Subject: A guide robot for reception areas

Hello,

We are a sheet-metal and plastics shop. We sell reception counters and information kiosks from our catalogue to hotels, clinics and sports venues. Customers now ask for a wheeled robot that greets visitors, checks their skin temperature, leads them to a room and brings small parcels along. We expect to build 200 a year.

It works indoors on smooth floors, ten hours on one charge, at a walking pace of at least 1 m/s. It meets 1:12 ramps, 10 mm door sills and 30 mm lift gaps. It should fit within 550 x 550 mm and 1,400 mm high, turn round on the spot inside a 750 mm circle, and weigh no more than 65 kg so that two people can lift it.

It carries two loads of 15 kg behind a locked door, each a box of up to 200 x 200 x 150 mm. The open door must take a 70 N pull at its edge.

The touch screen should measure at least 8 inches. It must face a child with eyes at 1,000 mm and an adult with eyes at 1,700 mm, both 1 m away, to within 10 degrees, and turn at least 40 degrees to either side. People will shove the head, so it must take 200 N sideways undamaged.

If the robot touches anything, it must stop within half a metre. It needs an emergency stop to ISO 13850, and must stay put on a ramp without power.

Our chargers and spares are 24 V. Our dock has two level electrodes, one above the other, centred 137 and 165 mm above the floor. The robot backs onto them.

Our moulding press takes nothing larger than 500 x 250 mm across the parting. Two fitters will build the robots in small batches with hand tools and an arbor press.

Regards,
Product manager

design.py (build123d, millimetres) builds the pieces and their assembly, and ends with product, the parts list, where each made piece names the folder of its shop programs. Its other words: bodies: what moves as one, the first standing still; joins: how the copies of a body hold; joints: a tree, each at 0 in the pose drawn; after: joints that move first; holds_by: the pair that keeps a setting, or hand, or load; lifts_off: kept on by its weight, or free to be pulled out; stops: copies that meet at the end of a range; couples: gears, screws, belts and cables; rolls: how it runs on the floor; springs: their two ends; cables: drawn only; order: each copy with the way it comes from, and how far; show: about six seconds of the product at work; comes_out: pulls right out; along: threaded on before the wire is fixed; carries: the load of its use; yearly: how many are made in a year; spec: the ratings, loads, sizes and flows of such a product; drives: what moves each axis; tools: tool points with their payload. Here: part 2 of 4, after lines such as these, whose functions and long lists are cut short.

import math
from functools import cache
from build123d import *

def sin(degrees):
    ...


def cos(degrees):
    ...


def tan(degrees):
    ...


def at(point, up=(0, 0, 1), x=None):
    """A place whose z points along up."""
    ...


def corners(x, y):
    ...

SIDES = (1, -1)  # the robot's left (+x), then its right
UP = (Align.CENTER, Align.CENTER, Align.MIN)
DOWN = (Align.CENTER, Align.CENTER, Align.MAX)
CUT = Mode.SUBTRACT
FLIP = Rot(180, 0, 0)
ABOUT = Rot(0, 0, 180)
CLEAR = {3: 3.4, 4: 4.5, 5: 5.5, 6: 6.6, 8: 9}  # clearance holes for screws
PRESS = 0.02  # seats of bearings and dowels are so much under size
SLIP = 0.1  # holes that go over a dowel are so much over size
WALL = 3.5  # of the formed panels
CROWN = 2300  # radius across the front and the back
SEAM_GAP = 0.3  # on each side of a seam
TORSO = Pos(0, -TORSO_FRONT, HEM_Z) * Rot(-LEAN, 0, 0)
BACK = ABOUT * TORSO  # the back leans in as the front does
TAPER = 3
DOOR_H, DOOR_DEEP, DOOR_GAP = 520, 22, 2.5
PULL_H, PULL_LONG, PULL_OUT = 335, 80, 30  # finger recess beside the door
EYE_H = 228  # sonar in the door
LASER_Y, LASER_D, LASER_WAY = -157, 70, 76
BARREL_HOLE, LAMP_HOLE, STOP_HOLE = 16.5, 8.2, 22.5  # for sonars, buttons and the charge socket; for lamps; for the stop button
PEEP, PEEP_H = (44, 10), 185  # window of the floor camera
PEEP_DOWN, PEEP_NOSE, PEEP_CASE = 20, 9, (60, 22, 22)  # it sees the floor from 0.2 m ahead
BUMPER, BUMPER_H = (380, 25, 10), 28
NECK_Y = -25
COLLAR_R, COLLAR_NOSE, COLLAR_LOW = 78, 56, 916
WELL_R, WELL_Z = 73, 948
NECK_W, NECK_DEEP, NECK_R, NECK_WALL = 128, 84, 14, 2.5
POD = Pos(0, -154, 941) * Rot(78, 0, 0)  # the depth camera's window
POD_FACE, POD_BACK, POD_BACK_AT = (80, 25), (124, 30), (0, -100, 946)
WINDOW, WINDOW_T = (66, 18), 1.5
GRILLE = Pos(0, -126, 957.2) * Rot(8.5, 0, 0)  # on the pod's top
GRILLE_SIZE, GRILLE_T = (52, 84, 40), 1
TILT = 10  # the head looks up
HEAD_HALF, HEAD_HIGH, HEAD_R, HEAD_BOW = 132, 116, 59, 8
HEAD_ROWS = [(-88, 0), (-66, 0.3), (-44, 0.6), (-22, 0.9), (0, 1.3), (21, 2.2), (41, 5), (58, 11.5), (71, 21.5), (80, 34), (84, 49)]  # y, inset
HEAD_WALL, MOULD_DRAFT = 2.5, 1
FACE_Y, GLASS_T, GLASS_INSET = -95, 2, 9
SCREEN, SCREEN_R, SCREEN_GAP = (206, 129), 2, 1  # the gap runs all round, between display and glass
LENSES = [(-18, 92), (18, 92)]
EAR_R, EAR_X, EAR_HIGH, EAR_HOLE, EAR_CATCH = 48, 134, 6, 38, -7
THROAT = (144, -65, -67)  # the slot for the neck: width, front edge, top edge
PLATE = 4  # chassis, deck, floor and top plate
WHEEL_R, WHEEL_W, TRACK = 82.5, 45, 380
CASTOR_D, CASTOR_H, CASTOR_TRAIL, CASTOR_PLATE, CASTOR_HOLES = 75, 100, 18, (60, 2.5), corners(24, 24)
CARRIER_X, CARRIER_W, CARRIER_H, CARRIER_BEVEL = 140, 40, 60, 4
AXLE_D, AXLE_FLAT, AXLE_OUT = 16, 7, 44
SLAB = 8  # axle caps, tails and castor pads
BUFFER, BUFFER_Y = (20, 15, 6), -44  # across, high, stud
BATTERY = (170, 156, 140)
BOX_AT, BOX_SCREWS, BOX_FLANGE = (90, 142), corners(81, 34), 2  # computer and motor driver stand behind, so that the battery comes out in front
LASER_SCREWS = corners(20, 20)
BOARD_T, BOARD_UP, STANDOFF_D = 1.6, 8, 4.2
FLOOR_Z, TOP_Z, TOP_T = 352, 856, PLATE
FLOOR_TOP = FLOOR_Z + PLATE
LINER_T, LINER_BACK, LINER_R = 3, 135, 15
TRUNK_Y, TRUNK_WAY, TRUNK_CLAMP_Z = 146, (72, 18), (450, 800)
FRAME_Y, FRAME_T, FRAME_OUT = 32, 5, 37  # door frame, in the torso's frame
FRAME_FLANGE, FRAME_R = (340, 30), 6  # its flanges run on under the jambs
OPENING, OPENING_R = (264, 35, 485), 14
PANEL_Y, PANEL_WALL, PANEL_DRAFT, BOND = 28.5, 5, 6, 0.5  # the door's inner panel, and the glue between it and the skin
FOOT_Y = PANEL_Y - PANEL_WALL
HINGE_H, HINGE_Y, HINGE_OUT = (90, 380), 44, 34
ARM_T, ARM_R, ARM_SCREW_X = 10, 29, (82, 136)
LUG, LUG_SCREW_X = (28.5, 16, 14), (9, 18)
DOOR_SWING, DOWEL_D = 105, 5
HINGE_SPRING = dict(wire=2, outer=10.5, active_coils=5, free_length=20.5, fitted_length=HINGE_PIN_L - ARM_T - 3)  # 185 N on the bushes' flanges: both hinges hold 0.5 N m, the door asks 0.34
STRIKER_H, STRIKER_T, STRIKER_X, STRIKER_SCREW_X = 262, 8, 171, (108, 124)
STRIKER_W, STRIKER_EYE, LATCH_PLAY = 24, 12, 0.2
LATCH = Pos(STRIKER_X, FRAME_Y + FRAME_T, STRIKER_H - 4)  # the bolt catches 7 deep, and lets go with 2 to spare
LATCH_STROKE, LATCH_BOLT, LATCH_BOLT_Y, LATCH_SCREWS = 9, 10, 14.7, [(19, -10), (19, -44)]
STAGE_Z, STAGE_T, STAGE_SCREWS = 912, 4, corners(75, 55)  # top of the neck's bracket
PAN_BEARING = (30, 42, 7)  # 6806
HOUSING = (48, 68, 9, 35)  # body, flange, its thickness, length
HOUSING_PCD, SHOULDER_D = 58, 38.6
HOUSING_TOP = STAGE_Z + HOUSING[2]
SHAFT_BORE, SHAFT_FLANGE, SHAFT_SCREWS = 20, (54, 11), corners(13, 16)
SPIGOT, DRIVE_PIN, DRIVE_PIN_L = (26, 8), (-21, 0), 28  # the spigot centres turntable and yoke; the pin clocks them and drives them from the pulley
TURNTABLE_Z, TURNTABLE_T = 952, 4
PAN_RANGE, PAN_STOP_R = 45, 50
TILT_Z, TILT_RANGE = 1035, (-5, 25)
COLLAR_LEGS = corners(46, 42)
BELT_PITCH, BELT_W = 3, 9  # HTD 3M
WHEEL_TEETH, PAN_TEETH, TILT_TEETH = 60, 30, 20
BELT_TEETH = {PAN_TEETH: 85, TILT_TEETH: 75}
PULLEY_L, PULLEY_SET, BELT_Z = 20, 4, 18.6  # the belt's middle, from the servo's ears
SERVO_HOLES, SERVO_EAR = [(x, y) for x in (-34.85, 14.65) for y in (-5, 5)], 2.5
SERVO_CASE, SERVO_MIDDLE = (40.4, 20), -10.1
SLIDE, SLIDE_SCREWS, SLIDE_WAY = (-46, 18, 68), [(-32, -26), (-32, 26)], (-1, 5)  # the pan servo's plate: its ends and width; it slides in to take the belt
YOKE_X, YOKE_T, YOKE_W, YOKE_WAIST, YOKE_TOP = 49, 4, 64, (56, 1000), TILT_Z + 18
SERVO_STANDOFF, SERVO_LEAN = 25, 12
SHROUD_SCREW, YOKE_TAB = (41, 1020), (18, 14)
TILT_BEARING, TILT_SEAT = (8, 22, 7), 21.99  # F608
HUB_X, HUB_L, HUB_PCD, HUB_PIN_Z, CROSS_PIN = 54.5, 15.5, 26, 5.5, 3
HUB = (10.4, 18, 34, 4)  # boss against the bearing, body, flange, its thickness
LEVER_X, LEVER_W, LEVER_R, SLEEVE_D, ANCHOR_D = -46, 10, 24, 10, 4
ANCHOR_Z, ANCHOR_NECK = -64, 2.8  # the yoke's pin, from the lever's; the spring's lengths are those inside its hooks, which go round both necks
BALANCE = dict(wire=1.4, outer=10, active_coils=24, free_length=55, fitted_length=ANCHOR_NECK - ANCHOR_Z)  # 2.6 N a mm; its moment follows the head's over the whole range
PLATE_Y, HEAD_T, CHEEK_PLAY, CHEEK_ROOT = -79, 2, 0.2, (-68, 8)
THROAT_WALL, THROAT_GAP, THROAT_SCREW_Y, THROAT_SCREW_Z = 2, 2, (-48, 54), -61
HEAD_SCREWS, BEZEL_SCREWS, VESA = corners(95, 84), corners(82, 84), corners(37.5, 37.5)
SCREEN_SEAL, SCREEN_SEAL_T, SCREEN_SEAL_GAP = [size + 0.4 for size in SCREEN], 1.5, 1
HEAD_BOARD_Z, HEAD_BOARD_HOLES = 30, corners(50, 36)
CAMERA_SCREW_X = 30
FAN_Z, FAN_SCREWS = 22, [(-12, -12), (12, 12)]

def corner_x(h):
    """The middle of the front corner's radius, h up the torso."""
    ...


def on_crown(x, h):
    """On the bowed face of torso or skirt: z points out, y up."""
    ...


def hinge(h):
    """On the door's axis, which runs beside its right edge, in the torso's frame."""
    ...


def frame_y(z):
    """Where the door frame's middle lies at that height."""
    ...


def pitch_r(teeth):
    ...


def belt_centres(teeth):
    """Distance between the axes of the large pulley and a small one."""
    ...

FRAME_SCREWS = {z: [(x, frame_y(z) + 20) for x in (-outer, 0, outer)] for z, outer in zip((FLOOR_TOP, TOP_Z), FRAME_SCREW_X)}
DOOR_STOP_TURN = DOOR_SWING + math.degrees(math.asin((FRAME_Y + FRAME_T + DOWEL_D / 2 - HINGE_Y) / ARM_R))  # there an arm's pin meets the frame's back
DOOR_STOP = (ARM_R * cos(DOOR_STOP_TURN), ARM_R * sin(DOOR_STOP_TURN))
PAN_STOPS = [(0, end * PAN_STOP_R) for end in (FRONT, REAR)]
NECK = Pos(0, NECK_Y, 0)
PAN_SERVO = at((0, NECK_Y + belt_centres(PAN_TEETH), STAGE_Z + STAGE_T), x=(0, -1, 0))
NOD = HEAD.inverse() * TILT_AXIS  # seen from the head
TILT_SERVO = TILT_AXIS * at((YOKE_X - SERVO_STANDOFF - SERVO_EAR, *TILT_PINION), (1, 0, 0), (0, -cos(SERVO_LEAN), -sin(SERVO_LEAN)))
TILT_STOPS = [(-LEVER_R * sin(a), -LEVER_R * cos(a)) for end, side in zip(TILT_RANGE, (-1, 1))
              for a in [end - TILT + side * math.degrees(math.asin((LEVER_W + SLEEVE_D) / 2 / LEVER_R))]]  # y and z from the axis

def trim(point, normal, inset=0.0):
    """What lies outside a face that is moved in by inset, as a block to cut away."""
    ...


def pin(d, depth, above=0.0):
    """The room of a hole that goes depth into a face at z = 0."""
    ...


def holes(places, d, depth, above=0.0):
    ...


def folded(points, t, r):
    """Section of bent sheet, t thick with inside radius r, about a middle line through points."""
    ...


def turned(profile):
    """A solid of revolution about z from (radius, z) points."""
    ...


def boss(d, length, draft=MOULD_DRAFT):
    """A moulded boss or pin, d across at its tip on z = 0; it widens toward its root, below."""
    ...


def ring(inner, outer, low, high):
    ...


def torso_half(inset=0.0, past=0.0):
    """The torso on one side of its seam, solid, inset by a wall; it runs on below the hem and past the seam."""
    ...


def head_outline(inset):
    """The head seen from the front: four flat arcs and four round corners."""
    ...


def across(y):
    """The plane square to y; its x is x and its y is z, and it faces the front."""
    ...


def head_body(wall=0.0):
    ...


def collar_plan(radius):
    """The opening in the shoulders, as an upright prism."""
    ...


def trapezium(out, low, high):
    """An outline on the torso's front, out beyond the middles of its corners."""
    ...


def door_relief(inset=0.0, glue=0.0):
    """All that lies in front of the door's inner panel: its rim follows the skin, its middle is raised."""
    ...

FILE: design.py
# ---------------------------------------------------------------- door
def make_door_skin():
    with BuildPart() as skin:
        add(torso_half())
        with Locations((0, DOOR_DEEP, 0)):
            Box(600, 60, DOOR_H, align=(Align.CENTER, Align.MAX, Align.MIN), mode=Mode.INTERSECT)
        add(torso_half(WALL, 5), mode=CUT)
        add(on_crown(0, EYE_H) * pin(BARREL_HOLE, 5, 1), mode=CUT)
    return skin.part


ARM_SCREWS = [hinge(h) * at((x, PANEL_Y - HINGE_Y, ARM_T / 2), (0, 1, 0)) for h in HINGE_H for x in ARM_SCREW_X]
STRIKER_SCREWS = [at((x, PANEL_Y, STRIKER_H + STRIKER_T / 2), (0, 1, 0)) for x in STRIKER_SCREW_X]
LUG_SCREWS = [hinge(h) * at((x, FRAME_Y - HINGE_Y, -1 - LUG[2] / 2), (0, -1, 0)) for h in HINGE_H for x in LUG_SCREW_X]


def door_panel_outline():
    """Seen from the front, with a notch for each hinge arm and one for the striker."""
    with BuildSketch(mode=Mode.PRIVATE) as outline:
        Polygon(*trapezium(12, 6, DOOR_H - 6), align=None)
        for h in HINGE_H:
            with Locations(Pos(hinge(h).position.X, h) * Rot(0, 0, -TAPER) * Pos(15, ARM_T / 2)):
                SlotCenterToCenter(50, 20, mode=CUT)
        with Locations((STRIKER_X + 7, STRIKER_H + STRIKER_T / 2)):
            SlotCenterToCenter(50, 20, mode=CUT)
    return outline.sketch


def make_door_panel():
    with BuildPart() as panel:
        with BuildSketch(across(PANEL_Y + 1)):
            add(door_panel_outline())
        extrude(amount=40)
        add(door_relief(), mode=Mode.INTERSECT)
        add(door_relief(PANEL_WALL, BOND - 0.05), mode=CUT)  # the rim is drawn with its layer of glue
        add(holes(ARM_SCREWS + STRIKER_SCREWS, CLEAR[4], PANEL_WALL + 0.5, 1), mode=CUT)
    return panel.part


def make_door_frame():
    """Between floor and top plate, leaning with the door."""
    low, top = FLOOR_TOP + FRAME_T / 2, TOP_Z - FRAME_T / 2
    width, sill, lintel = OPENING
    with BuildPart() as frame:
        with BuildSketch(Plane.YZ):
            add(folded([(frame_y(low) + FRAME_FLANGE[1], low), (frame_y(low), low), (frame_y(top), top), (frame_y(top) + FRAME_FLANGE[1], top)], FRAME_T, FRAME_R))
        extrude(amount=FRAME_FLANGE[0] / 2, both=True)
        with BuildSketch(Plane(TORSO * across(FRAME_Y + FRAME_T).location)):
            step, foot, head = PULL_H - PULL_LONG / 2 - 10, 26, 492
            edge = [(corner_x(h) + out, h) for h, out in ((foot, FRAME_OUT), (step, FRAME_OUT), (step, 22), (head, 22))]
            Polygon((-corner_x(foot) - FRAME_OUT, foot), *edge, (-corner_x(head) - FRAME_OUT, head), align=None)
        extrude(amount=FRAME_T)
        with BuildSketch(Plane(TORSO * across(FRAME_Y + FRAME_T + 1).location)):
            with Locations((0, (sill + lintel) / 2)):
                RectangleRounded(width, lintel - sill, OPENING_R)
            for h in HINGE_H:
                with Locations(Pos(hinge(h).position.X, h) * Rot(0, 0, -TAPER) * Pos(13, ARM_T / 2 + 1.7)):
                    RectangleRounded(46, ARM_T + 6, 1)  # with room for the door's cable
            with Locations((STRIKER_X, STRIKER_H + STRIKER_T / 2)):
                RectangleRounded(STRIKER_W + 4, STRIKER_T + 4, 3)
        extrude(amount=FRAME_T + 2, mode=CUT)
        add(holes([TORSO * spot for spot in LUG_SCREWS], CLEAR[4], FRAME_T + 1, 1), mode=CUT)
        add(holes([TORSO * LATCH * at((x, 0, h), (0, 1, 0)) for x, h in LATCH_SCREWS], 3, FRAME_T + 1, 1), mode=CUT)
        for z, d in ((FLOOR_TOP, CLEAR[4]), (TOP_Z, 4)):
            add(holes([(x, y, z) for x, y in FRAME_SCREWS[z]], d, FRAME_T, FRAME_T), mode=CUT)
    return frame.part


GASKET_W, GASKET_T = 5, 5  # open-cell polyether foam, 2 kPa at most at the 30 % by which the shut door squeezes it: 14 N, of which the bolt takes 7


def make_door_gasket():
    width, sill, lintel = OPENING
    with BuildPart() as gasket:
        with BuildSketch():
            RectangleRounded(width + 2 * GASKET_W, lintel - sill + 2 * GASKET_W, OPENING_R + GASKET_W)
            RectangleRounded(width, lintel - sill, OPENING_R, mode=CUT)
        extrude(amount=GASKET_T)
    return gasket.part


def make_hinge_arm():
    """Swan neck about the hinge's axis: it carries the door out and round the shell's edge."""
    foot = FOOT_Y - HINGE_Y
    with BuildPart() as arm:
        with BuildSketch():
            SlotArc(CenterArc((0, 0), ARM_R, -45, 45 + DOOR_STOP_TURN, mode=Mode.PRIVATE), 8)
            with Locations(Rot(0, 0, DOOR_STOP_TURN) * Pos(ARM_R / 2, 0)):
                Rectangle(ARM_R, 9)
            Circle(7)
            with Locations(DOOR_STOP):
                Circle(5.5)
            with Locations((19, foot)):
                Rectangle(ARM_SCREW_X[1] + 8 - 19, 8, align=(Align.MIN, Align.MAX))
            Circle(4, mode=CUT)  # for the bush
            with Locations(DOOR_STOP):
                Circle((DOWEL_D - PRESS) / 2, mode=CUT)  # for the stop pin
        extrude(amount=ARM_T)
        add(holes([at((x, foot, ARM_T / 2), (0, 1, 0)) for x in ARM_SCREW_X], 4, 8), mode=CUT)
    return arm.part


def coil(spring):
    return ring(spring["outer"] - 2 * spring["wire"], spring["outer"], 0, spring["fitted_length"])


def make_hinge_spring():
    return coil(HINGE_SPRING)


def make_hinge_lug():
    face = FRAME_Y + FRAME_T - HINGE_Y
    with BuildPart() as lug:
        with Locations((-4.5, face, 0)):
            Box(*LUG, align=(Align.MIN, Align.MIN, Align.MAX))
        add(pin(5, LUG[2]), mode=CUT)
        add(holes([at((x, face, -LUG[2] / 2), (0, -1, 0)) for x in LUG_SCREW_X], 4, LUG[1]), mode=CUT)
    return lug.part


def make_striker():
    """Shims under the latch's case set how far the door draws in."""
    catch = LATCH.position.Y + LATCH_BOLT_Y + LATCH_BOLT / 2 + LATCH_PLAY
    with BuildPart() as striker:
        with BuildSketch() as outline:
            heel, near, far = STRIKER_SCREW_X[0] - 8, STRIKER_X - STRIKER_W / 2, STRIKER_X + STRIKER_W / 2
            Polygon((heel, FOOT_Y - 8), (far, FOOT_Y - 8), (far, catch + 8), (near, catch + 8), (near, FOOT_Y), (heel, FOOT_Y), align=None)
            fillet(outline.vertices().group_by(Axis.X)[-1] + outline.vertices().group_by(Axis.Y)[-1].sort_by(Axis.X)[:1], 3)
            with Locations((STRIKER_X, catch - STRIKER_EYE / 2)):
                Rectangle(STRIKER_EYE, STRIKER_EYE, mode=CUT)
        extrude(amount=STRIKER_T)
        add(holes([at((x, FOOT_Y, STRIKER_T / 2), (0, 1, 0)) for x in STRIKER_SCREW_X], 4, 8), mode=CUT)
    return striker.part


# ---------------------------------------------------------------- collar and neck
def grille_outline(grow=0.0):
    near, far, long = (size + 2 * grow for size in GRILLE_SIZE)
    with BuildSketch(mode=Mode.PRIVATE) as outline:
        Polygon((-near / 2, -long / 2), (near / 2, -long / 2), (far / 2, long / 2), (-far / 2, long / 2), align=None)
        fillet(outline.vertices(), 4 + grow)
    return outline.sketch


def pod_body(inset=0.0):
    with BuildPart(mode=Mode.PRIVATE) as pod:
        with BuildSketch(Plane(POD)):
            SlotOverall(*(size - 2 * inset for size in POD_FACE))
        with BuildSketch(Plane(POD_BACK_AT, x_dir=(1, 0, 0), z_dir=(0, -1, 0)).offset(inset)):
            SlotOverall(*(size - 2 * inset for size in POD_BACK))
        loft()
        fillet(pod.faces().sort_by(Axis.Y)[0].edges(), 2)
    return pod.part


def make_collar():
    plan = collar_plan(COLLAR_R - 0.6)
    below = trim((0, 0, WELL_Z - 3), (0, 0, -1))
    with BuildPart() as collar:
        for half in (TORSO, BACK):
            add((half * torso_half(-0.8)) & plan)
        for half in (TORSO, BACK):
            add((half * torso_half(2.2, 5)) & below, mode=CUT)
        add(trim((0, 0, COLLAR_LOW), (0, 0, -1)), mode=CUT)
        add(pod_body() & collar_plan(COLLAR_R - 1))
        add((pod_body(2.4) + Pos(0, 0, -9) * pod_body(2.4)) & (TORSO * torso_half(2.4) + pod_body(2.4)) & (POD * trim((0, 0, -19), (0, 0, -1))), mode=CUT)
        add(holes([(x, NECK_Y + y, WELL_Z - 1) for x, y in COLLAR_LEGS], 13, WELL_Z - 1 - STAGE_Z))
        add(NECK * Pos(0, 0, WELL_Z) * pin(2 * WELL_R, 0, 30), mode=CUT)
        add(NECK * Pos(0, 0, WELL_Z) * pin(SHAFT_FLANGE[0] + 5, 5), mode=CUT)
        add(holes([(x, NECK_Y + y, STAGE_Z + 6) for x, y in COLLAR_LEGS], 8.4, 0, 30) + holes([(x, NECK_Y + y, STAGE_Z + 6) for x, y in COLLAR_LEGS], CLEAR[4], 6), mode=CUT)
        for wide, low, mode in ((14, WELL_Z - 1, Mode.ADD), (DOWEL_D + 1.5, WELL_Z - 4, CUT)):
            with BuildSketch(Plane.XY.offset(low)):
                with Locations(NECK, NECK * ABOUT):
                    SlotArc(Edge.make_circle(PAN_STOP_R, start_angle=267 - PAN_RANGE, end_angle=273 + PAN_RANGE), wide)
            extrude(amount=TURNTABLE_Z - 1 - low, mode=mode)
        with BuildSketch(Plane(POD)):
            SlotOverall(WINDOW[0] + 0.4, WINDOW[1] + 0.4)
        extrude(amount=WINDOW_T, both=True, mode=CUT)
        with BuildSketch(Plane(POD)):
            SlotOverall(61, 15)
        extrude(amount=-16, mode=CUT)
        with Locations(POD * Pos(0, -14, -19)):
            Box(60, 42, 30, align=DOWN, mode=CUT)
        add(holes([POD * Pos(side * 20, 0, -15) for side in SIDES], CLEAR[3], 5), mode=CUT)
        with BuildSketch(Plane(POD)):  # passes a USB-C plug, 12.4 x 6.5, and a USB-A plug, 16 x 8
            RectangleRounded(20, 11, 3)
        extrude(amount=-20, mode=CUT)
        with BuildSketch(Plane(GRILLE).offset(-GRILLE_T)):
            add(grille_outline(0.3))
        extrude(amount=4, mode=CUT)
        with Locations(GRILLE * Pos(0, 5, 0)):
            Box(50, 18, 24, align=DOWN, mode=CUT)
    return collar.part


def make_collar_window():
    with BuildPart() as window:
        with BuildSketch():
            SlotOverall(*WINDOW)
        extrude(amount=WINDOW_T)
    return window.part


def make_grille():
    with BuildPart() as grille:
        with BuildSketch():
            add(grille_outline())
            with Locations((0, 5)):
                with GridLocations(5, 5, 9, 3):
                    Circle(1, mode=CUT)
        extrude(amount=GRILLE_T)
    return grille.part


HOUSING_SCREWS = [(HOUSING_PCD / 2 * cos(a), HOUSING_PCD / 2 * sin(a)) for a in (45, 135, 225, 315)]


def make_neck_stage():
    foot, top = TOP_Z + TOP_T + STAGE_T / 2, STAGE_Z - STAGE_T / 2
    with BuildPart() as stage:
        with BuildSketch(Plane.XZ):
            add(folded([(-85, foot), (-60, foot), (-60, top), (60, top), (60, foot), (85, foot)], STAGE_T, STAGE_T))
        extrude(amount=80, both=True)
        add(holes([(x, y, TOP_Z + TOP_T + STAGE_T) for x, y in STAGE_SCREWS], CLEAR[4], STAGE_T), mode=CUT)
        with Locations(NECK * Pos(0, 0, STAGE_Z)):
            add([pin(HOUSING[0] + 0.3, STAGE_T)] + holes(HOUSING_SCREWS + COLLAR_LEGS, 4, STAGE_T), mode=CUT)
        with BuildSketch(Plane(PAN_SERVO).offset(-STAGE_T)):
            with Locations((SERVO_MIDDLE + sum(SLIDE_WAY) / 2, 0)):
                Rectangle(SERVO_CASE[0] + SLIDE_WAY[1] - SLIDE_WAY[0] + 2, SERVO_CASE[1] + 2)
            with Locations(*SLIDE_SCREWS):
                Circle(2)
        extrude(amount=-STAGE_T, mode=CUT)
    return stage.part


def make_servo_slide():
    """In the pan servo's frame."""
    rear, front, wide = SLIDE
    with BuildPart() as slide:
        with BuildSketch():
            with Locations(((rear + front) / 2, 0)):
                RectangleRounded(front - rear, wide, 5)
            with Locations((SERVO_MIDDLE, 0)):
                Rectangle(SERVO_CASE[0] + 0.6, SERVO_CASE[1] + 0.6, mode=CUT)
            with Locations(*SERVO_HOLES):
                Circle(1.5, mode=CUT)
            with Locations(*[(x - sum(SLIDE_WAY) / 2, y) for x, y in SLIDE_SCREWS]):
                SlotCenterToCenter(SLIDE_WAY[1] - SLIDE_WAY[0], CLEAR[4], mode=CUT)
        extrude(amount=STAGE_T)
    return slide.part


def housing_profile():
    """(radius, z) from the top face down; a seat for a 6806 bearing at each end."""
    body, flange, t, length = HOUSING
    seat, wide, shoulder = (PAN_BEARING[1] - PRESS) / 2, PAN_BEARING[2], SHOULDER_D / 2
    return [(seat + 0.5, 0), (flange / 2 - 0.5, 0), (flange / 2, -0.5), (flange / 2, -t), (body / 2, -t), (body / 2, 0.5 - length), (body / 2 - 0.5, -length),
            (seat + 0.5, -length), (seat, 0.5 - length), (seat, wide - length), (shoulder, wide - length), (shoulder, -wide), (seat, -wide), (seat, -0.5)]


def make_neck_housing():
    with BuildPart() as housing:
        add(turned(housing_profile()))
        add(holes(HOUSING_SCREWS, CLEAR[4], HOUSING[2]), mode=CUT)
    return housing.part


CLIP_Z = HOUSING_TOP - HOUSING[3] - 0.2 - TURNTABLE_Z  # the circlip's upper face, from the top of the shaft's flange; 0.2 for the stack's tolerance
SHAFT_L = 4 - CLIP_Z
PAN_CLIP = (28.6, 1.5)  # DIN 471, 30 x 1.5: groove, thickness


def make_neck_shaft():
    r, bore, (flange, t), (spigot, high) = PAN_BEARING[0] / 2, SHAFT_BORE / 2, SHAFT_FLANGE, SPIGOT
    groove, wall = PAN_CLIP[0] / 2, CLIP_Z - PAN_CLIP[1] - 0.1
    with BuildPart() as shaft:
        add(turned([(bore + 1, high), (spigot / 2 - 0.5, high), (spigot / 2, high - 0.5), (spigot / 2, 0), (flange / 2 - 0.5, 0), (flange / 2, -0.5), (flange / 2, -t), (r, -t),
                    (r, CLIP_Z), (groove, CLIP_Z), (groove, wall), (r, wall), (r, 0.5 - SHAFT_L), (r - 0.5, -SHAFT_L), (bore + 1, -SHAFT_L), (bore, 1 - SHAFT_L), (bore, high - 1)]))
        add(holes(SHAFT_SCREWS, 4, t) + holes([DRIVE_PIN], DOWEL_D - PRESS, t), mode=CUT)
    return shaft.part


def shaft_pattern():
    """The holes of what lies on the neck shaft's flange."""
    with BuildSketch(mode=Mode.PRIVATE) as pattern:
        Circle(SPIGOT[0] / 2 + SLIP)
        with Locations(*SHAFT_SCREWS):
            Circle(CLEAR[4] / 2)
        with Locations(DRIVE_PIN):
            Circle((DOWEL_D + SLIP) / 2)
    return pattern.sketch


def make_turntable():
    with BuildPart() as table:
        with BuildSketch():
            Circle(WELL_R - 1)
            add(shaft_pattern(), mode=CUT)
            with Locations(*PAN_STOPS):
                Circle((DOWEL_D - PRESS) / 2, mode=CUT)
        extrude(amount=TURNTABLE_T)
    return table.part


YOKE_LOW = TURNTABLE_Z + TURNTABLE_T
SHROUD_SEAT = NECK_DEEP / 2 - 2 * NECK_WALL
SERVO_SPOTS = [(NECK.inverse() * TILT_SERVO * Pos(x, y)).position for x, y in SERVO_HOLES]


def make_yoke():
    """About the pan axis. Both bearing seats are reamed in line after bending; the slots let the tilt servo tighten its belt."""
    middle, floor, (waist, waist_z) = YOKE_X + YOKE_T / 2, YOKE_LOW + YOKE_T / 2, YOKE_WAIST
    with BuildPart() as yoke:
        with BuildSketch(Plane.XZ):
            add(folded([(-middle, YOKE_TOP), (-middle, floor), (middle, floor), (middle, YOKE_TOP)], YOKE_T, YOKE_T))
        extrude(amount=YOKE_W / 2, both=True)
        with BuildSketch(Plane.YZ) as side:
            with Locations((0, YOKE_LOW)):
                Rectangle(waist, YOKE_TOP - YOKE_LOW, align=(Align.CENTER, Align.MIN))
                Rectangle(YOKE_W, waist_z - YOKE_LOW, align=(Align.CENTER, Align.MIN))
            fillet(side.vertices().group_by(Axis.Y)[-1], 14)
        extrude(amount=middle + YOKE_T, both=True, mode=Mode.INTERSECT)
        with BuildSketch(Plane.XY.offset(SHROUD_SCREW[1])):  # tabs for the shrouds
            tip, face = YOKE_X - YOKE_TAB[0], SHROUD_SEAT - YOKE_T / 2
            with PolarLocations(0, 2):
                add(folded([(tip, -face), (middle, -face), (middle, face), (tip, face)], YOKE_T, YOKE_T))
        extrude(amount=YOKE_TAB[1] / 2, both=True)
        add(holes([at((end * (YOKE_X + YOKE_T), 0, TILT_Z), (end, 0, 0)) for end in SIDES], TILT_SEAT, YOKE_T), mode=CUT)  # the seats reach down into the tabs' band
        add(holes([at((x, y, SHROUD_SCREW[1]), (0, y, 0)) for x, y in corners(SHROUD_SCREW[0], SHROUD_SEAT)], 3, YOKE_T), mode=CUT)
        with BuildSketch(Plane.XY.offset(YOKE_LOW)):
            add(shaft_pattern())
        extrude(amount=YOKE_T, mode=CUT)
        with BuildSketch(Plane.YZ.offset(YOKE_X)):
            with Locations(*[(spot.Y, spot.Z) for spot in SERVO_SPOTS]):
                SlotCenterToCenter(3, CLEAR[3], rotation=90)
        extrude(amount=YOKE_T, mode=CUT)
        with BuildSketch(Plane.YZ.offset(-YOKE_X)):
            with Locations(*[(y, TILT_Z + z) for y, z in TILT_STOPS]):
                Circle((DOWEL_D - PRESS) / 2)
            with Locations((LEVER_R, TILT_Z + ANCHOR_Z)):
                Circle(ANCHOR_D / 2)
        extrude(amount=-YOKE_T, mode=CUT)
    return yoke.part


CHEEK_X = HUB_X + HUB_L + CHEEK_PLAY  # inside the head frame's cheeks
TILT_SHAFT_L = 2 * (HUB_X + HUB_L + HEAD_T + 2)
TILT_PULLEY_X = YOKE_X - SERVO_STANDOFF - SERVO_EAR + BELT_Z - 13.6
PINNED = (0, sin(45), cos(45))  # the way of the cross pins
CROSS_HOLES = (-HUB_X - HUB_PIN_Z, LEVER_X + SLAB / 2, TILT_PULLEY_X + PULLEY_SET, HUB_X + HUB_PIN_Z)


def make_tilt_shaft():
    """Ground silver steel, h6, left soft. Hubs, lever and pulley are pinned to it, and its ends pilot the head."""
    d = TILT_BEARING[0]
    with BuildPart() as shaft:
        Cylinder(d / 2, TILT_SHAFT_L, rotation=(0, 90, 0))
        chamfer(shaft.edges().filter_by(GeomType.CIRCLE), 0.5)
        add(holes([(x, 0, d / 2) for x in CROSS_HOLES], CROSS_PIN, d), mode=CUT)
    return shaft.part


def make_tilt_lever():
    """The balance spring pulls on its level arm; the other swings between the two stops."""
    with BuildPart() as lever:
        with BuildSketch():
            Circle(HUB[1] / 2)
            for tip in ((LEVER_R, 0), (0, -LEVER_R)):
                SlotCenterPoint(Vector(tip) / 2, tip, LEVER_W)
            Circle(TILT_BEARING[0] / 2, mode=CUT)
            with Locations((LEVER_R, 0)):
                Circle(ANCHOR_D / 2, mode=CUT)
        extrude(amount=SLAB)
        add(at((0, 0, SLAB / 2), (*PINNED[1:], 0)) * pin(CROSS_PIN, HUB[1], HUB[1]), mode=CUT)
    return lever.part


HUB_SCREWS = [(HUB_PCD / 2 * cos(a), HUB_PCD / 2 * sin(a)) for a in (0, 90, 180, 270)]


def hub_profile():
    bore, boss, body, flange = (d / 2 for d in (TILT_BEARING[0], *HUB[:3]))
    return [(bore, 0.3), (bore + 0.3, 0), (boss, 0), (boss, 0.5), (body, 0.5), (body, HUB_L - HUB[3]), (flange, HUB_L - HUB[3]),
            (flange, HUB_L - 1), (flange - 1, HUB_L), (bore + 0.3, HUB_L), (bore, HUB_L - 0.3)]


def make_tilt_hub():
    with BuildPart() as hub:
        add(turned(hub_profile()))
        add(holes([(x, y, HUB_L) for x, y in HUB_SCREWS], 3, HUB[3]), mode=CUT)
        add(at((0, 0, HUB_PIN_Z), (1, 0, 0)) * pin(CROSS_PIN, HUB[1], HUB[1]), mode=CUT)
    return hub.part


def make_balance_spring():
    return coil(BALANCE)


def neck_body(inset=0.0):
    """The neck in front of its seam, solid; its top is round about the tilt axis."""
    with BuildPart(mode=Mode.PRIVATE) as body:
        with Locations((0, 0, YOKE_LOW - 5)):
            Box(NECK_W + 10, NECK_DEEP - 2 * inset, TILT_Z - YOKE_LOW + 5, align=UP)
        with Locations((0, 0, TILT_Z)):
            Cylinder(NECK_DEEP / 2 - inset, NECK_W + 10, rotation=(0, 90, 0))
        add(trim((0, -0.1, 0), (0, 1, 0)), mode=CUT)
        for side in SIDES:
            add(trim((side * NECK_W / 2, 0, 0), (side, -tan(MOULD_DRAFT), 0), inset), mode=CUT)
        fillet([e for e in body.edges(Select.ALL) if abs(e.center().X) > 20 and e.center().Y < -5 and e.center().Z > YOKE_LOW], NECK_R - inset)
        if not inset:
            add(trim((0, 0, YOKE_LOW + 0.3), (0, -tan(MOULD_DRAFT), -1)), mode=CUT)
    return body.part


SHROUD_SCREWS = [at((side * SHROUD_SCREW[0], -SHROUD_SEAT - NECK_WALL, SHROUD_SCREW[1]), (0, -1, 0)) for side in SIDES]


def shroud_dimples():
    return [spot * FLIP * boss(6.4, 4, 5) for spot in SHROUD_SCREWS]

def make_neck_shroud():
    """The front half; the rear half is the same piece."""
    with BuildPart() as shroud:
        add(neck_body())
        add(neck_body(NECK_WALL), mode=CUT)
        add([spot * Pos(0, 0, -NECK_WALL) * FLIP * boss(10, NECK_WALL + 1, 10) for spot in SHROUD_SCREWS])
        add(shroud_dimples() + holes(SHROUD_SCREWS, CLEAR[3], 5), mode=CUT)
        with BuildSketch(Plane.YZ):
            with Locations((1, TILT_Z - 4)):
                SlotCenterToCenter(8, 22, rotation=90)
        extrude(amount=NECK_W, both=True, mode=CUT)
        with BuildSketch(Plane.XY.offset(TILT_Z + 20)) as way:  # for the head's cables
            Polygon((-36, 0), (-34, -14), (34, -14), (36, 0), align=None)
            fillet(way.vertices().group_by(Axis.Y)[0], 8)
        extrude(amount=30, mode=CUT)
    return shroud.part


# ---------------------------------------------------------------- head, about its middle
def on_head(x, y, z):
    """A place in the head that faces its rear."""
    return at((x, y, z), (0, 1, 0), (1, 0, 0))


HEAD_BACK, RIM_Y = HEAD_ROWS[-1][0], HEAD_ROWS[0][0]
CAMERA_Y = FACE_Y + GLASS_T + 5
FAN_Y = HEAD_BACK - HEAD_WALL - 7
EAR_SPOTS = [at((side * EAR_X, 0, 0), (side, 0, 0), (0, 0, side)) for side in SIDES]


def head_hollow():
    """The inside of the head's shell, less its four screw wells and the fan's bosses."""
    wells = [on_head(x, PLATE_Y + HEAD_T, z) * FLIP * boss(15, 170, 0.6) for x, z in HEAD_SCREWS]
    return head_body(HEAD_WALL) - wells - [on_head(x, FAN_Y, FAN_Z + z) * FLIP * boss(5.8, 8) for x, z in FAN_SCREWS]


def make_head_shell():
    with BuildPart() as shell:
        add(head_body())
        for y, wide, high in ((RIM_Y, 82, 1.8), (RIM_Y + 30, 78, 0.8), (RIM_Y + 66, 60, -3)):  # the raised pad on top
            with BuildSketch(across(y)) as section:
                top = HEAD_HIGH + high
                with BuildLine():
                    ThreePointArc((-wide / 2, top - 0.8), (0, top), (wide / 2, top - 0.8))
                    Polyline((wide / 2, top - 0.8), (wide / 2 + 22, top - 12), (-wide / 2 - 22, top - 12), (-wide / 2, top - 0.8))
                make_face()
                fillet(section.vertices().group_by(Axis.Y)[-1], 14)
        loft()
        add(head_hollow(), mode=CUT)
        add(holes(EAR_SPOTS, 2 * EAR_HOLE, 16), mode=CUT)
        with BuildSketch(Plane.XY.offset(THROAT[2])):  # open to the rim, so that the shell slides on past the neck
            half = THROAT[0] / 2
            Polygon((-half, RIM_Y), (half, RIM_Y), (half + 3, HEAD_BACK), (-half - 3, HEAD_BACK), align=None)
        extrude(amount=-60, mode=CUT)
        seats = [on_head(x, PLATE_Y + HEAD_T + 3, z) for x, z in HEAD_SCREWS]
        add(holes(seats, 3.9, 4) + [seat * FLIP * boss(11, 170, 0.6) for seat in seats], mode=CUT)
        add(holes([on_head(x, FAN_Y + 7.5, FAN_Z + z) for x, z in FAN_SCREWS], 2.3, 8), mode=CUT)
        with BuildSketch(across(HEAD_BACK)):
            with Locations((0, FAN_Z)):
                with GridLocations(0, 5, 1, 3):
                    SlotOverall(26, 2.5)
            with Locations((0, -22)):
                with GridLocations(0, 6, 1, 4):
                    SlotOverall(90, 2.5)
        extrude(amount=HEAD_WALL + 1, mode=CUT)
    return shell.part


def bezel_body():
    """It reaches 4 into the shell."""
    with BuildPart(mode=Mode.PRIVATE) as body:
        for y, inset in ((RIM_Y + 4, HEAD_WALL + 0.3), (FACE_Y, HEAD_WALL + 0.5)):
            with BuildSketch(across(y)):
                add(head_outline(inset))
        loft()
        fillet(body.faces().sort_by(Axis.Y)[0].edges(), 4.5)
        with BuildSketch(across(FACE_Y + GLASS_T)):
            add(head_outline(GLASS_INSET - 0.3))
        extrude(amount=GLASS_T, mode=CUT)
    return body.part


def make_bezel():
    with BuildPart() as bezel:
        add(bezel_body())
        floor = FACE_Y + GLASS_T + HEAD_WALL
        for y, inset in ((RIM_Y + 4, 2 * HEAD_WALL + 0.1), (floor, 2 * HEAD_WALL + 0.5)):
            with BuildSketch(across(y)):
                add(head_outline(inset))
        loft(mode=CUT)
        with BuildSketch(across(FACE_Y)):
            Rectangle(SCREEN[0] + 13, SCREEN[1] + 13)
            with Locations(*LENSES):
                Circle(5)
        extrude(amount=-10, mode=CUT)
        posts = [on_head(x, PLATE_Y, z) for x, z in HEAD_SCREWS + BEZEL_SCREWS]
        add([post * boss(7, PLATE_Y - floor) for post in posts])
        add([post * Pos(0, 0, -12) * FLIP * boss(2.7, 13, 0.5) for post in posts], mode=CUT)
        pads = [on_head(side * CAMERA_SCREW_X, CAMERA_Y + 2, LENSES[0][1]) for side in SIDES]
        add([pad * boss(5, CAMERA_Y + 2 - floor) for pad in pads])
        add(holes(pads, 1.7, 5.5), mode=CUT)
    return bezel.part


def make_screen_seal():
    """Foam between the display's shoulder and the glass."""
    with BuildPart() as seal:
        with BuildSketch():
            RectangleRounded(*DISPLAY, SCREEN_R)
            RectangleRounded(*SCREEN_SEAL, SCREEN_R, mode=CUT)
        extrude(amount=SCREEN_SEAL_T)
    return seal.part


def cheek_outline():
    """Seen from the side. The flared slot leads the cheek down onto the tilt shaft's end."""
    (low, top), (_, y, z) = CHEEK_ROOT, NOD.position
    root, tail, r = PLATE_Y + 40, THROAT_SCREW_Y[1] + 8, TILT_BEARING[0] / 2 + 0.1
    with BuildSketch(mode=Mode.PRIVATE) as outline:
        Polygon((PLATE_Y, top), (PLATE_Y, low), (root, low), (y - 14, z - 19), (y + 18, z - 19), (tail, THROAT_SCREW_Z - 7), (tail, THROAT_SCREW_Z + 7), (root, top), align=None)
        fillet(outline.vertices().group_by(Axis.X)[-1], 6)
        with Locations(Pos(y, z) * Rot(0, 0, TILT)):
            Circle(r, mode=CUT)
            Polygon((r, 0), (-r, 0), (-r, -13), (-r - 6, -24), (r + 6, -24), (r, -13), align=None, mode=CUT)
    return outline.sketch


def make_head_frame():
    cheek, y, (low, top) = CHEEK_X + HEAD_T / 2, PLATE_Y + HEAD_T / 2, CHEEK_ROOT
    with BuildPart() as frame:
        with BuildSketch():
            add(folded([(-cheek, HEAD_BACK), (-cheek, y), (cheek, y), (cheek, HEAD_BACK)], HEAD_T, HEAD_T))
        extrude(amount=HEAD_HIGH, both=True)
        with BuildSketch(Plane.YZ):
            add(cheek_outline())
        extrude(amount=HEAD_HALF, both=True, mode=Mode.INTERSECT)
        with BuildSketch(across(PLATE_Y + HEAD_T)):
            RectangleRounded(208, 186, 12)
            with Locations(*[(side * (cheek + 24), (low + top) / 2) for side in SIDES]):
                Rectangle(60, top - low + 6, mode=CUT)
        extrude(amount=HEAD_T)
        add(holes([on_head(x, PLATE_Y + HEAD_T, z) for x, z in VESA], CLEAR[4], HEAD_T), mode=CUT)
        add(holes([on_head(x, PLATE_Y + HEAD_T, z) for x, z in HEAD_SCREWS + BEZEL_SCREWS], 3.9, HEAD_T), mode=CUT)
        add(holes([on_head(x, PLATE_Y + HEAD_T, HEAD_BOARD_Z + z) for x, z in HEAD_BOARD_HOLES], STANDOFF_D, HEAD_T), mode=CUT)
        add(holes([on_head(0, PLATE_Y + HEAD_T, z) for z in (-32, 80)], 16, HEAD_T), mode=CUT)  # for the display's and the camera's leads
        add(holes(CHEEK_SCREWS + THROAT_SCREWS, CLEAR[3], HEAD_T), mode=CUT)
    return frame.part


HUBS = [NOD * at((side * HUB_X, 0, 0), (side, 0, 0), PINNED) for side in SIDES]
CHEEK_SCREWS = [hub * Pos(x, y, CHEEK_X + HEAD_T - HUB_X) for hub in HUBS for x, y in HUB_SCREWS]
THROAT_SCREWS = [at((side * (CHEEK_X + HEAD_T), y, THROAT_SCREW_Z), (side, 0, 0)) for side in SIDES for y in THROAT_SCREW_Y]


def make_throat():
    """The chin, and behind it a hood that shuts the head's inside off; its roof runs close round the neck's top."""
    (wide, front, roof), wall, half = THROAT, THROAT_WALL, HUB_X + HUB_L
    under = (Align.CENTER, Align.MIN, Align.MAX)
    with BuildPart() as throat:
        with Locations((0, RIM_Y, roof)):
            Box(wide - 2 * SEAM_GAP, front - RIM_Y, 60, align=under)
        add(head_body(HEAD_WALL), mode=CUT)
        with Locations((0, front - wall, roof + wall)):
            Box(2 * half, wall, 60, align=under)
            hood = Box(2 * half, 160, 60, align=under, mode=Mode.PRIVATE)
        add(head_body(), mode=Mode.INTERSECT)
        add(hood & head_body(HEAD_WALL + 0.5))
        with Locations((0, front, roof)):
            Box(2 * (half - wall), 160, 60, align=under, mode=CUT)
        add(holes([hub * Pos(0, 0, HUB_L) for hub in HUBS], HUB[2] + 16, wall))
        seats = [screw * Pos(0, 0, -HEAD_T - CHEEK_PLAY) for screw in THROAT_SCREWS]
        add(holes(seats, 9, 10))
        add(holes(seats, 2.3, 10), mode=CUT)
        with BuildSketch(Plane(NOD)) as neck:
            Rectangle(NECK_W + 2 * THROAT_GAP, NECK_DEEP / 2 + THROAT_GAP, align=(Align.CENTER, Align.MIN))
            fillet(neck.vertices().group_by(Axis.Y)[-1], NECK_R + THROAT_GAP)
        revolve(axis=Axis(NOD.position, (1, 0, 0)), mode=CUT)
        with BuildSketch(Plane(NOD * Plane.YZ.location)):  # the hubs come up through these
            SlotCenterPoint((0, -20), (0, 0), HUB[2] + 2)
        extrude(amount=half, both=True, mode=CUT)
    return throat.part


def make_ear():
    """On the head's side, z outward; its rim follows the shell."""
    r = EAR_HOLE - 0.3
    with BuildPart() as ear:
        add(turned([(0, -16), (EAR_R + 2, -16), (EAR_R, 0), (EAR_R - 9, EAR_HIGH), (0, EAR_HIGH)]))
        fillet(ear.edges().filter_by(GeomType.CIRCLE).group_by(Axis.Z)[-1] + ear.edges().filter_by(GeomType.CIRCLE).group_by(Axis.Z)[-2], 5)
        add(ring(60, 62, EAR_HIGH - 0.7, EAR_HIGH), mode=CUT)
        add(EAR_SPOTS[0].inverse() * head_body(), mode=CUT)
        # the speaker's seat, two hooks, and two tongues between them
        add(turned([(0, -16), (EAR_R - 0.2, -16), (EAR_R - 2, -1.3), (EAR_R - 9.6, EAR_HIGH - 2.2), (0, EAR_HIGH - 2.2)]), mode=CUT)
        add(ring(37, 44, EAR_HIGH - 4, EAR_HIGH - 2))
        for turn in (0, 90, 180, 270):
            hook = turn % 180 == 0
            barb = [(r + 0.9, EAR_CATCH - 0.8), (r + 0.9, EAR_CATCH), (r, EAR_CATCH)] if hook else [(r, EAR_CATCH - 2)]
            root, tip = (2.4, 1.7) if hook else (3.5, 2.5)
            with BuildSketch(Plane.XZ.rotated((0, 0, turn - 12))):
                Polygon((r - root, EAR_HIGH - 2), (r - tip, EAR_CATCH - 4), (r - 0.5, EAR_CATCH - 4), *barb, (r, EAR_HIGH - 2), align=None)
            revolve(axis=Axis.Z, revolution_arc=24)
        with Locations((0, 0, EAR_HIGH)):
            with PolarLocations(13, 12):
                Hole(0.9, 3)
    return ear.part


# ---------------------------------------------------------------- bought: fasteners, bearings and bushes
HEADS = {"ISO7380": {3: (5.7, 1.65), 4: (7.6, 2.2), 5: (9.5, 2.75), 6: (10.5, 3.3), 8: (14, 4.4)},
         "ISO4762": {3: (5.5, 3), 4: (7, 4), 5: (8.5, 5), 6: (10, 6), 8: (13, 8)},
         "TAPPING": {2.2: (4.2, 1.8), 2.9: (5.5, 2.4), 3.5: (6.6, 2.9)}}
KEYS = {"ISO7380": {3: 2, 4: 2.5, 5: 3, 6: 4, 8: 5}, "ISO4762": {3: 2.5, 4: 3, 5: 4, 6: 5, 8: 6}, "ISO4026": {4: 2}}


def screw_size(name):
    kind, size = name.split()
    return kind, *map(float, size.lstrip("M").split("x"))


@cache
def make_screw(name):
    kind, d, length = screw_size(name)
    wide, high = HEADS[kind][d] if kind in HEADS else (d, 0)
    with BuildPart() as screw:
        Cylinder(d / 2, length, align=DOWN)
        chamfer(screw.edges().sort_by(Axis.Z)[0], 0.12 * d)
        if high:
            Cylinder(wide / 2, high, align=UP)
            fillet(screw.edges().sort_by(Axis.Z)[-1], high * {"ISO7380": 0.85, "ISO4762": 0.1, "TAPPING": 0.4}[kind])
        with BuildSketch(Plane.XY.offset(high)):
            if kind in KEYS:
                RegularPolygon(KEYS[kind][d] / 2, 6, major_radius=False)
            else:
                Rectangle(d, d / 4)
                Rectangle(d / 4, d)
        extrude(amount=-0.55 * (high or d), mode=CUT)
    return screw.part


def make_nut(d, flats, high):
    with BuildPart() as nut:
        with BuildSketch():
            RegularPolygon(flats / 2, 6, major_radius=False)
            Circle(d / 2, mode=CUT)
        extrude(amount=high)
    return nut.part


def make_lock_nut(d, flats, hexagon, high):
    """ISO 10511, with its nylon ring."""
    return make_nut(d, flats, hexagon) + turned([(d / 2, hexagon), (0.47 * flats, hexagon), (0.4 * flats, high), (d / 2, high)])


def make_dowel(length):
    r = DOWEL_D / 2
    return turned([(0, 0), (r - 0.5, 0), (r, 0.5), (r, length - 0.5), (r - 0.5, length), (0, length)])


def make_spring_pin(length):
    """ISO 8752, about its middle."""
    with BuildPart() as tube:
        Cylinder(CROSS_PIN / 2, length)
        chamfer(tube.edges().filter_by(GeomType.CIRCLE), 0.3)
        Hole(CROSS_PIN / 2 - 0.6)
        with Locations((0, -CROSS_PIN / 2, 0)):
            Box(0.4, CROSS_PIN, length, mode=CUT)
    return tube.part


def make_anchor_pin(length):
    """DIN 1469, with a neck for a spring's hook."""
    r, neck = ANCHOR_D / 2, ANCHOR_NECK / 2
    return turned([(0, 0), (r - 0.4, 0), (r, 0.4), (r, length - 4), (neck, length - 3.6), (neck, length - 2.4), (r, length - 2), (r, length - 0.4), (r - 0.4, length), (0, length)])


def make_shoulder_screw(length):
    """ISO 7379, 6 across, M5."""
    with BuildPart() as screw:
        add(turned([(0, -9.5), (2, -9.5), (2.5, -9), (2.5, -2.4), (1.9, -2.4), (1.9, 0), (2.98, 0), (2.98, length), (5, length), (5, length + 4.5), (0, length + 4.5)]))
        with BuildSketch(Plane.XY.offset(length + 4.5)):
            RegularPolygon(1.5, 6, major_radius=False)
        extrude(amount=-2.4, mode=CUT)
    return screw.part


def make_slot_nut():
    """Its shoulders lie under the profile's lips at z = 0; the slot runs along x."""
    with BuildPart() as nut:
        with BuildSketch(Plane.YZ):
            half = [(2.95, 0.9), (2.95, 0), (5, 0), (5, -1.4), (3, -3.4)]
            Polygon(*half[::-1], *[(-y, z) for y, z in half], align=None)
        extrude(amount=5, both=True)
        Hole(2)
    return nut.part


def make_grommet(long, wide, wall, lip, thick):
    """For a hole or slot in a plate that stands on z = 0."""
    with BuildPart() as grommet:
        for low, high, out in ((-thick, thick, lip), (0, PLATE, 0), (PLATE, thick, lip)):
            with BuildSketch(Plane.XY.offset(low)):
                for grow, mode in ((2 * out, Mode.ADD), (-2 * wall, CUT)):
                    if long > wide:
                        SlotOverall(long + grow, wide + grow, mode=mode)
                    else:
                        Circle((wide + grow) / 2, mode=mode)
            extrude(amount=high)
    return grommet.part


def make_trunk_clamp():
    """On the liner's back; it is drawn shut, without its hinge and catch."""
    with BuildPart() as clamp:
        with BuildSketch():
            RectangleRounded(62, 19, 2, align=(Align.CENTER, Align.MIN))
            with Locations((0, TRUNK_Y - LINER_BACK)):
                RectangleRounded(57, 12, 1, mode=CUT)
        extrude(amount=10)
    return clamp.part


def make_clinch_standoff(length):
    return ring(3, STANDOFF_D, 0, length)


def make_hexagon_standoff():
    with BuildPart() as standoff:
        with BuildSketch():
            RegularPolygon(2.75, 6, major_radius=False, rotation=30)
        extrude(amount=SERVO_STANDOFF)
        add(holes([FLIP, Pos(0, 0, SERVO_STANDOFF)], 3, 8), mode=CUT)
    return standoff.part


def make_circlip(groove, t, wide, lug):
    """DIN 471; wide is its section opposite the lugs."""
    inner = groove / 2
    with BuildPart() as clip:
        with BuildSketch():
            with Locations((0, 0.2 * wide)):
                Circle(inner + 0.8 * wide)
            with Locations((0, -inner - 0.3 * lug)):
                RectangleRounded(2.4 * lug, 1.3 * lug, 0.3 * lug)
            Circle(inner, mode=CUT)
            with Locations((0, -inner)):
                Rectangle(0.8 * lug, 12, mode=CUT)
            with Locations(*[(side * 0.8 * lug, -inner - lug / 2) for side in SIDES]):
                Circle(0.2 * lug, mode=CUT)
        extrude(amount=t)
    return clip.part


def make_inner_ring(bore, outside, wide):
    return ring(bore, bore + 0.32 * (outside - bore), 0, wide)


def make_outer_ring(bore, outside, wide, flange=0):
    """With balls and seals, which lie back from the faces."""
    inner, lip, r = (bore + 0.32 * (outside - bore)) / 2 + 0.05, (bore + 0.7 * (outside - bore)) / 2, outside / 2
    rim = [(r, wide - 1.5), (flange / 2, wide - 1.5), (flange / 2, wide)] if flange else [(r, wide)]
    return turned([(inner, 0.3), (lip, 0.3), (lip, 0), (r, 0), *rim, (lip, wide), (lip, wide - 0.3), (inner, wide - 0.3)])


def make_bush(bore, outside, length, flange):
    """Its flange, 1 thick, stands on z = 0."""
    r = bore / 2 + 0.03
    return turned([(r, 1 - length), (outside / 2 - 0.4, 1 - length), (outside / 2, 1.8 - length), (outside / 2, 0), (flange / 2, 0), (flange / 2, 1), (r, 1)])


def make_buffer():
    d, high, stud = BUFFER
    return turned([(0, -stud), (3, -stud), (3, 0), (d / 2, 0), (d / 2, high - 2), (d / 2 - 2, high), (0, high)])


def make_door_buffer():
    return turned([(0, -3), (4.2, -3), (5, 0), (0, 0)])


# ---------------------------------------------------------------- bought: hub motors and castors
MOTOR_BEARING, MOTOR_BEARING_Z, RIM_R = (17, 35, 10), (9, 40), 67.5
TYRE_Z = (TRACK - WHEEL_W - CARRIER_W) / 2 - CARRIER_X


def make_motor_stator():
    """Axle and wound core; z runs outward from the carrier's face, and the lead leaves through the bore."""
    r = AXLE_D / 2
    with BuildPart() as stator:
        add(turned([(4, -AXLE_OUT), (r, -AXLE_OUT), (r, 0), (10, 0), (10, 9), (8.5, 9), (8.5, 19), (11, 19), (11, 27), (44, 27), (44, 20), (59, 20),
                    (59, 40), (44, 40), (44, 33), (11, 33), (11, 40), (8.5, 40), (8.5, 50), (0, 50), (0, 24), (4, 24)]))
        with Locations(*[(side * (AXLE_FLAT + 1), 0, 0) for side in SIDES]):
            Box(2, AXLE_D, CARRIER_W + 0.2, align=DOWN, mode=CUT)  # the flats end at a shoulder on each side of the carrier
        with Locations((0, 0, 30)), PolarLocations(56, 27):
            Box(12, 3, 20, mode=CUT)
    return stator.part


def make_motor_rotor():
    """Drum with its ring of magnets."""
    top = TYRE_Z + WHEEL_W
    return turned([(0, top), (RIM_R, top), (RIM_R, 11), (63, 11), (63, 20), (59.6, 20), (59.6, 40), (63, 40), (63, 48.5), (21.5, 48.5), (21.5, 40), (17.5, 40), (17.5, 50), (15, 50), (15, 51), (0, 51)])


def make_motor_cover():
    """With the brake's friction face."""
    return turned([(10.3, TYRE_Z), (RIM_R, TYRE_Z), (RIM_R, 11), (43, 11), (43, 12), (21.5, 12), (21.5, 19), (17.5, 19), (17.5, 9), (15, 9), (15, 8.5), (10.3, 8.5)])


def make_motor_brake():
    """Coil, springs and lined armature on the stator's web; it is drawn lifted, as it is with power on."""
    return turned([(24, 12.3), (43, 12.3), (43, 15), (42, 15), (42, 15.5), (43, 15.5), (43, 27), (24, 27)])


def make_tyre():
    with BuildPart() as tyre:
        add(ring(2 * RIM_R, 2 * WHEEL_R, TYRE_Z, TYRE_Z + WHEEL_W))
        fillet(tyre.edges().filter_by(GeomType.CIRCLE).group_by(SortBy.RADIUS)[-1], 10)
    return tyre.part


CASTOR_AXLE = at((-CASTOR_TRAIL, 0, CASTOR_D / 2 - CASTOR_H), (0, 1, 0))
CASTOR_W, STEM_W, FORK_Z = 44, 10, -CASTOR_PLATE[1] - 8


def make_castor_plate():
    side, t = CASTOR_PLATE
    with BuildPart() as plate:
        with BuildSketch():
            RectangleRounded(side, side, 5)
            with Locations(*CASTOR_HOLES):
                Circle(3.1, mode=CUT)
        extrude(amount=-t)
        add(turned([(0, -1), (14, -1), (18.5, -6.4), (4, -6.4), (4, FORK_Z - 2.2), (6, FORK_Z - 2.2), (4, FORK_Z - 4), (0, FORK_Z - 4)]))
    return plate.part


def make_castor_fork():
    """Swivel head, and the stem between the two wheels."""
    axle = CASTOR_AXLE.position.Z
    with BuildPart() as fork:
        add(turned([(0, FORK_Z - 8), (20, FORK_Z - 8), (20, FORK_Z), (18.5, -6.5), (0, -6.5)]))
        with BuildSketch(Plane.XZ):
            Polygon((18, FORK_Z - 7), (-18, FORK_Z - 7), (-CASTOR_TRAIL - 9, axle), (-CASTOR_TRAIL + 9, axle - 3), align=None)
            with Locations((-CASTOR_TRAIL, axle)):
                Circle(10)
                Circle(4.05, mode=CUT)
        extrude(amount=STEM_W / 2, both=True)
        add([pin(8.2, 14), Pos(0, 0, FORK_Z - 2) * pin(13, 2.5)], mode=CUT)
    return fork.part


def make_castor_wheel():
    """Both wheels, drawn as one with their axle."""
    with BuildPart() as wheel:
        with Locations(CASTOR_AXLE):
            Cylinder(CASTOR_D / 2, CASTOR_W)
            Cylinder(CASTOR_D / 2, STEM_W + 0.4, mode=CUT)
            fillet(wheel.edges().filter_by(GeomType.CIRCLE), 3)
            Cylinder(4, CASTOR_W + 2)
    return wheel.part


# ---------------------------------------------------------------- bought: neck drives
SPLINE_D, SPLINE_TOP = 5.9, 15.4
PAN_HUB, TILT_HUB = 44, 33


def make_servo_case():
    """The underside of its ears lies on z = 0."""
    with BuildPart() as case:
        with BuildSketch(Plane.XY.offset(-26.7)):
            with Locations((SERVO_MIDDLE, 0)):
                RectangleRounded(*SERVO_CASE, 1.5)
        extrude(amount=36.7)
        with BuildSketch():
            with Locations((SERVO_MIDDLE, 0)):
                RectangleRounded(54.5, 19, 2)
            with Locations(*SERVO_HOLES):
                Circle(2.1, mode=CUT)
        extrude(amount=SERVO_EAR)
        Cylinder(6.5, 11.6, align=UP)
        add(Pos(0, 0, 12) * pin(SPLINE_D + 0.1, 10), mode=CUT)
    return case.part


def make_servo_output():
    return turned([(0, 2.1), (SPLINE_D / 2, 2.1), (SPLINE_D / 2, SPLINE_TOP), (1.5, SPLINE_TOP), (1.5, SPLINE_TOP - 6), (0, SPLINE_TOP - 6)])


def toothed_rim(teeth, middle, turn):
    """HTD 3M teeth between two flanges, with a groove at the angle turn."""
    r = pitch_r(teeth) - 0.38
    with BuildPart(mode=Mode.PRIVATE) as rim:
        with BuildSketch(Plane.XY.offset(middle)):
            Circle(r)
            with PolarLocations(r - 0.33, teeth, start_angle=turn):
                Circle(0.95, mode=CUT)
        extrude(amount=5.2, both=True)
        with Locations((0, 0, middle - 5.8), (0, 0, middle + 5.8)):
            Cylinder(r + 2.2, 1.2)
    return rim.part


def pulley(bore, hub, boss, turn):
    with BuildPart(mode=Mode.PRIVATE) as blank:
        add(toothed_rim(WHEEL_TEETH, PULLEY_L - 6.4, turn))
        add(turned([(0, 0), (boss / 2, 0), (boss / 2, 0.6), (hub / 2, 0.6), (hub / 2, 8), (0, 8)]))
        Hole(bore / 2)
    return blank.part


def make_pan_pulley():
    """The drive pin takes its torque; the set screw only takes up the play."""
    with BuildPart() as wheel:
        add(pulley(PAN_BEARING[0], PAN_HUB, 33.5, 0))
        add([at((PAN_HUB / 2, 0, PULLEY_SET), (1, 0, 0)) * pin(4, PAN_HUB / 2), Pos(*DRIVE_PIN, PULLEY_L) * pin(DOWEL_D + SLIP, 10)], mode=CUT)
    return wheel.part


def make_tilt_pulley():
    with BuildPart() as wheel:
        add(pulley(TILT_BEARING[0], TILT_HUB, TILT_HUB - 1, 45 - SERVO_LEAN))
        add(at((0, 0, PULLEY_SET), (1, 0, 0)) * pin(CROSS_PIN, TILT_HUB, TILT_HUB), mode=CUT)
    return wheel.part


def make_pinion(teeth, toward=0):
    """Splined for the servo, in the servo's frame; the large pulley lies at the angle toward."""
    with BuildPart() as pinion:
        add(toothed_rim(teeth, BELT_Z, toward + 180 / teeth))
        add(holes([(0, 0, SPLINE_TOP)], SPLINE_D, 5) + holes([(0, 0, SPLINE_TOP + 2)], 3.2, 2) + holes([(0, 0, SPLINE_TOP + 2)], 6.5, 0, 10), mode=CUT)
    return pinion.part


def make_belt(teeth):
    """Round the large pulley at the origin and a small one out along x."""
    big, small, centres = pitch_r(WHEEL_TEETH), pitch_r(teeth), belt_centres(teeth)
    lean = math.asin((big - small) / centres)
    wrap, run, length = big * (math.pi / 2 + lean), centres * math.cos(lean), BELT_PITCH * BELT_TEETH[teeth]

    def spot(s, out):
        """s along the pitch line from behind the large pulley, and out from it."""
        s %= length
        side, s = (1, s) if s < length / 2 else (-1, length - s)
        angle = math.pi - s / big if s < wrap else math.pi / 2 - lean - max(s - wrap - run, 0) / small
        along = min(max(s - wrap, 0), run) / run
        r = big + (small - big) * along + out
        return centres * along + r * math.cos(angle), side * r * math.sin(angle)

    with BuildPart() as belt:
        with BuildSketch():
            with BuildLine():
                ThreePointArc(spot(-wrap, 0.8), spot(0, 0.8), spot(wrap, 0.8))
                ThreePointArc(spot(wrap + run, 0.8), spot(length / 2, 0.8), spot(-wrap - run, 0.8))
                for side in SIDES:
                    Line(spot(side * wrap, 0.8), spot(side * (wrap + run), 0.8))
            make_face()
            tooth = [(-0.85, -0.38), (-0.4, -1.5), (0.4, -1.5), (0.85, -0.38)]
            Polygon(*[spot(k * BELT_PITCH + u, out) for k in range(BELT_TEETH[teeth]) for u, out in tooth][::-1], align=None, mode=CUT)
        extrude(amount=BELT_W / 2, both=True)
    return belt.part


# ---------------------------------------------------------------- bought: electric units
COMPUTER_H, DRIVER_H, LASER_H = 54, 36, 69
DISPLAY = (SCREEN[0] + 12, SCREEN[1] + 12)
HEAD_BOARD_Y = PLATE_Y + 10


def make_battery():
    with BuildPart() as battery:
        Box(*BATTERY, align=UP)
        fillet(battery.edges(), 3)
        with Locations((-62, -55, BATTERY[2])):  # socket
            Box(22, 12, 10, align=UP)
    return battery.part


def make_flanged_box(high):
    """Finned aluminium case, with its sockets in a row on top."""
    with BuildPart() as box:
        with BuildSketch():
            RectangleRounded(176, 84, 4)
            with Locations(*BOX_SCREWS):
                Circle(CLEAR[4] / 2, mode=CUT)
        extrude(amount=BOX_FLANGE)
        Box(148, 96, high, align=UP)
        with Locations((0, -14, high)), GridLocations(12, 0, 11, 1):
            Box(7, 68, 8, align=DOWN, mode=CUT)
        with Locations((0, 36, high)), GridLocations(20, 0, 7, 1):
            Box(15, 10, 6, align=UP)
    return box.part


def make_laser_scanner():
    with BuildPart() as scanner:
        add(turned([(0, 0), (LASER_D / 2, 0), (LASER_D / 2, 42), (LASER_D / 2 - 3, 44), (LASER_D / 2 - 5, LASER_H), (0, LASER_H)]))
        fillet(scanner.edges().sort_by(Axis.Z)[-1], 4)
        add(holes([Pos(x, y) * FLIP for x, y in LASER_SCREWS], 3, 6), mode=CUT)
    return scanner.part


def make_panel_unit(d, head, high, deep, face):
    """A threaded barrel behind a head: sonar, button or lamp. A groove rings its face."""
    return turned([(0, -deep), (d / 2, -deep), (d / 2, 0), (head / 2, 0), (head / 2, high / 2), (head / 2 - high / 2, high),
                   (face / 2 + 0.4, high), (face / 2 + 0.4, high / 2), (face / 2, high / 2), (face / 2, high), (0, high)])


def make_charge_socket():
    """GX16, from the panel's back."""
    with BuildPart() as socket:
        add(turned([(0, -7.5), (8, -7.5), (8, -2.5), (9.5, -2.5), (9.5, 0), (8, 0), (8, 11.5), (6.6, 11.5), (6.6, 1), (0, 1)]))
        with PolarLocations(3.8, 3):
            Cylinder(1, 8, align=UP)
    return socket.part


def make_stop_body():
    with BuildPart() as body:
        add(turned([(0, -47), (10.5, -47), (10.5, -14), (11, -14), (11, 0), (14.75, 0), (14.75, 9), (12, 11), (0, 11)]))
    return body.part


def make_stop_head():
    with BuildPart() as head:
        add(turned([(0, 11), (9, 11), (9, 20), (20, 24), (20, 39), (0, 39)]))
        fillet(head.edges().sort_by(Axis.Z)[-1], 7)
    return head.part


def make_floor_camera():
    """Its nose stands in the skirt's window."""
    with BuildPart() as camera:
        with Locations((0, 0, -PEEP_NOSE)):
            Box(*PEEP_CASE, align=DOWN)
        with BuildSketch():
            SlotOverall(PEEP[0] - 3, PEEP[1] - 3)
        extrude(amount=-PEEP_NOSE)
    return camera.part


def make_bump_strip():
    """On the skirt's crown; z points out, y up."""
    half = math.degrees(math.asin(BUMPER[0] / 2 / CROWN))
    with BuildPart() as strip:
        with BuildSketch(Plane(Pos(0, 0, -CROWN) * Rot(0, -half, 0) * at((0, 0, CROWN), (1, 0, 0), (0, 1, 0)))) as section:
            Rectangle(*BUMPER[1:], align=(Align.CENTER, Align.MIN))
            fillet(section.vertices().group_by(Axis.Y)[-1], BUMPER[2] - 1)
        revolve(axis=Axis((0, 0, -CROWN), (0, 1, 0)), revolution_arc=2 * half)
    return strip.part
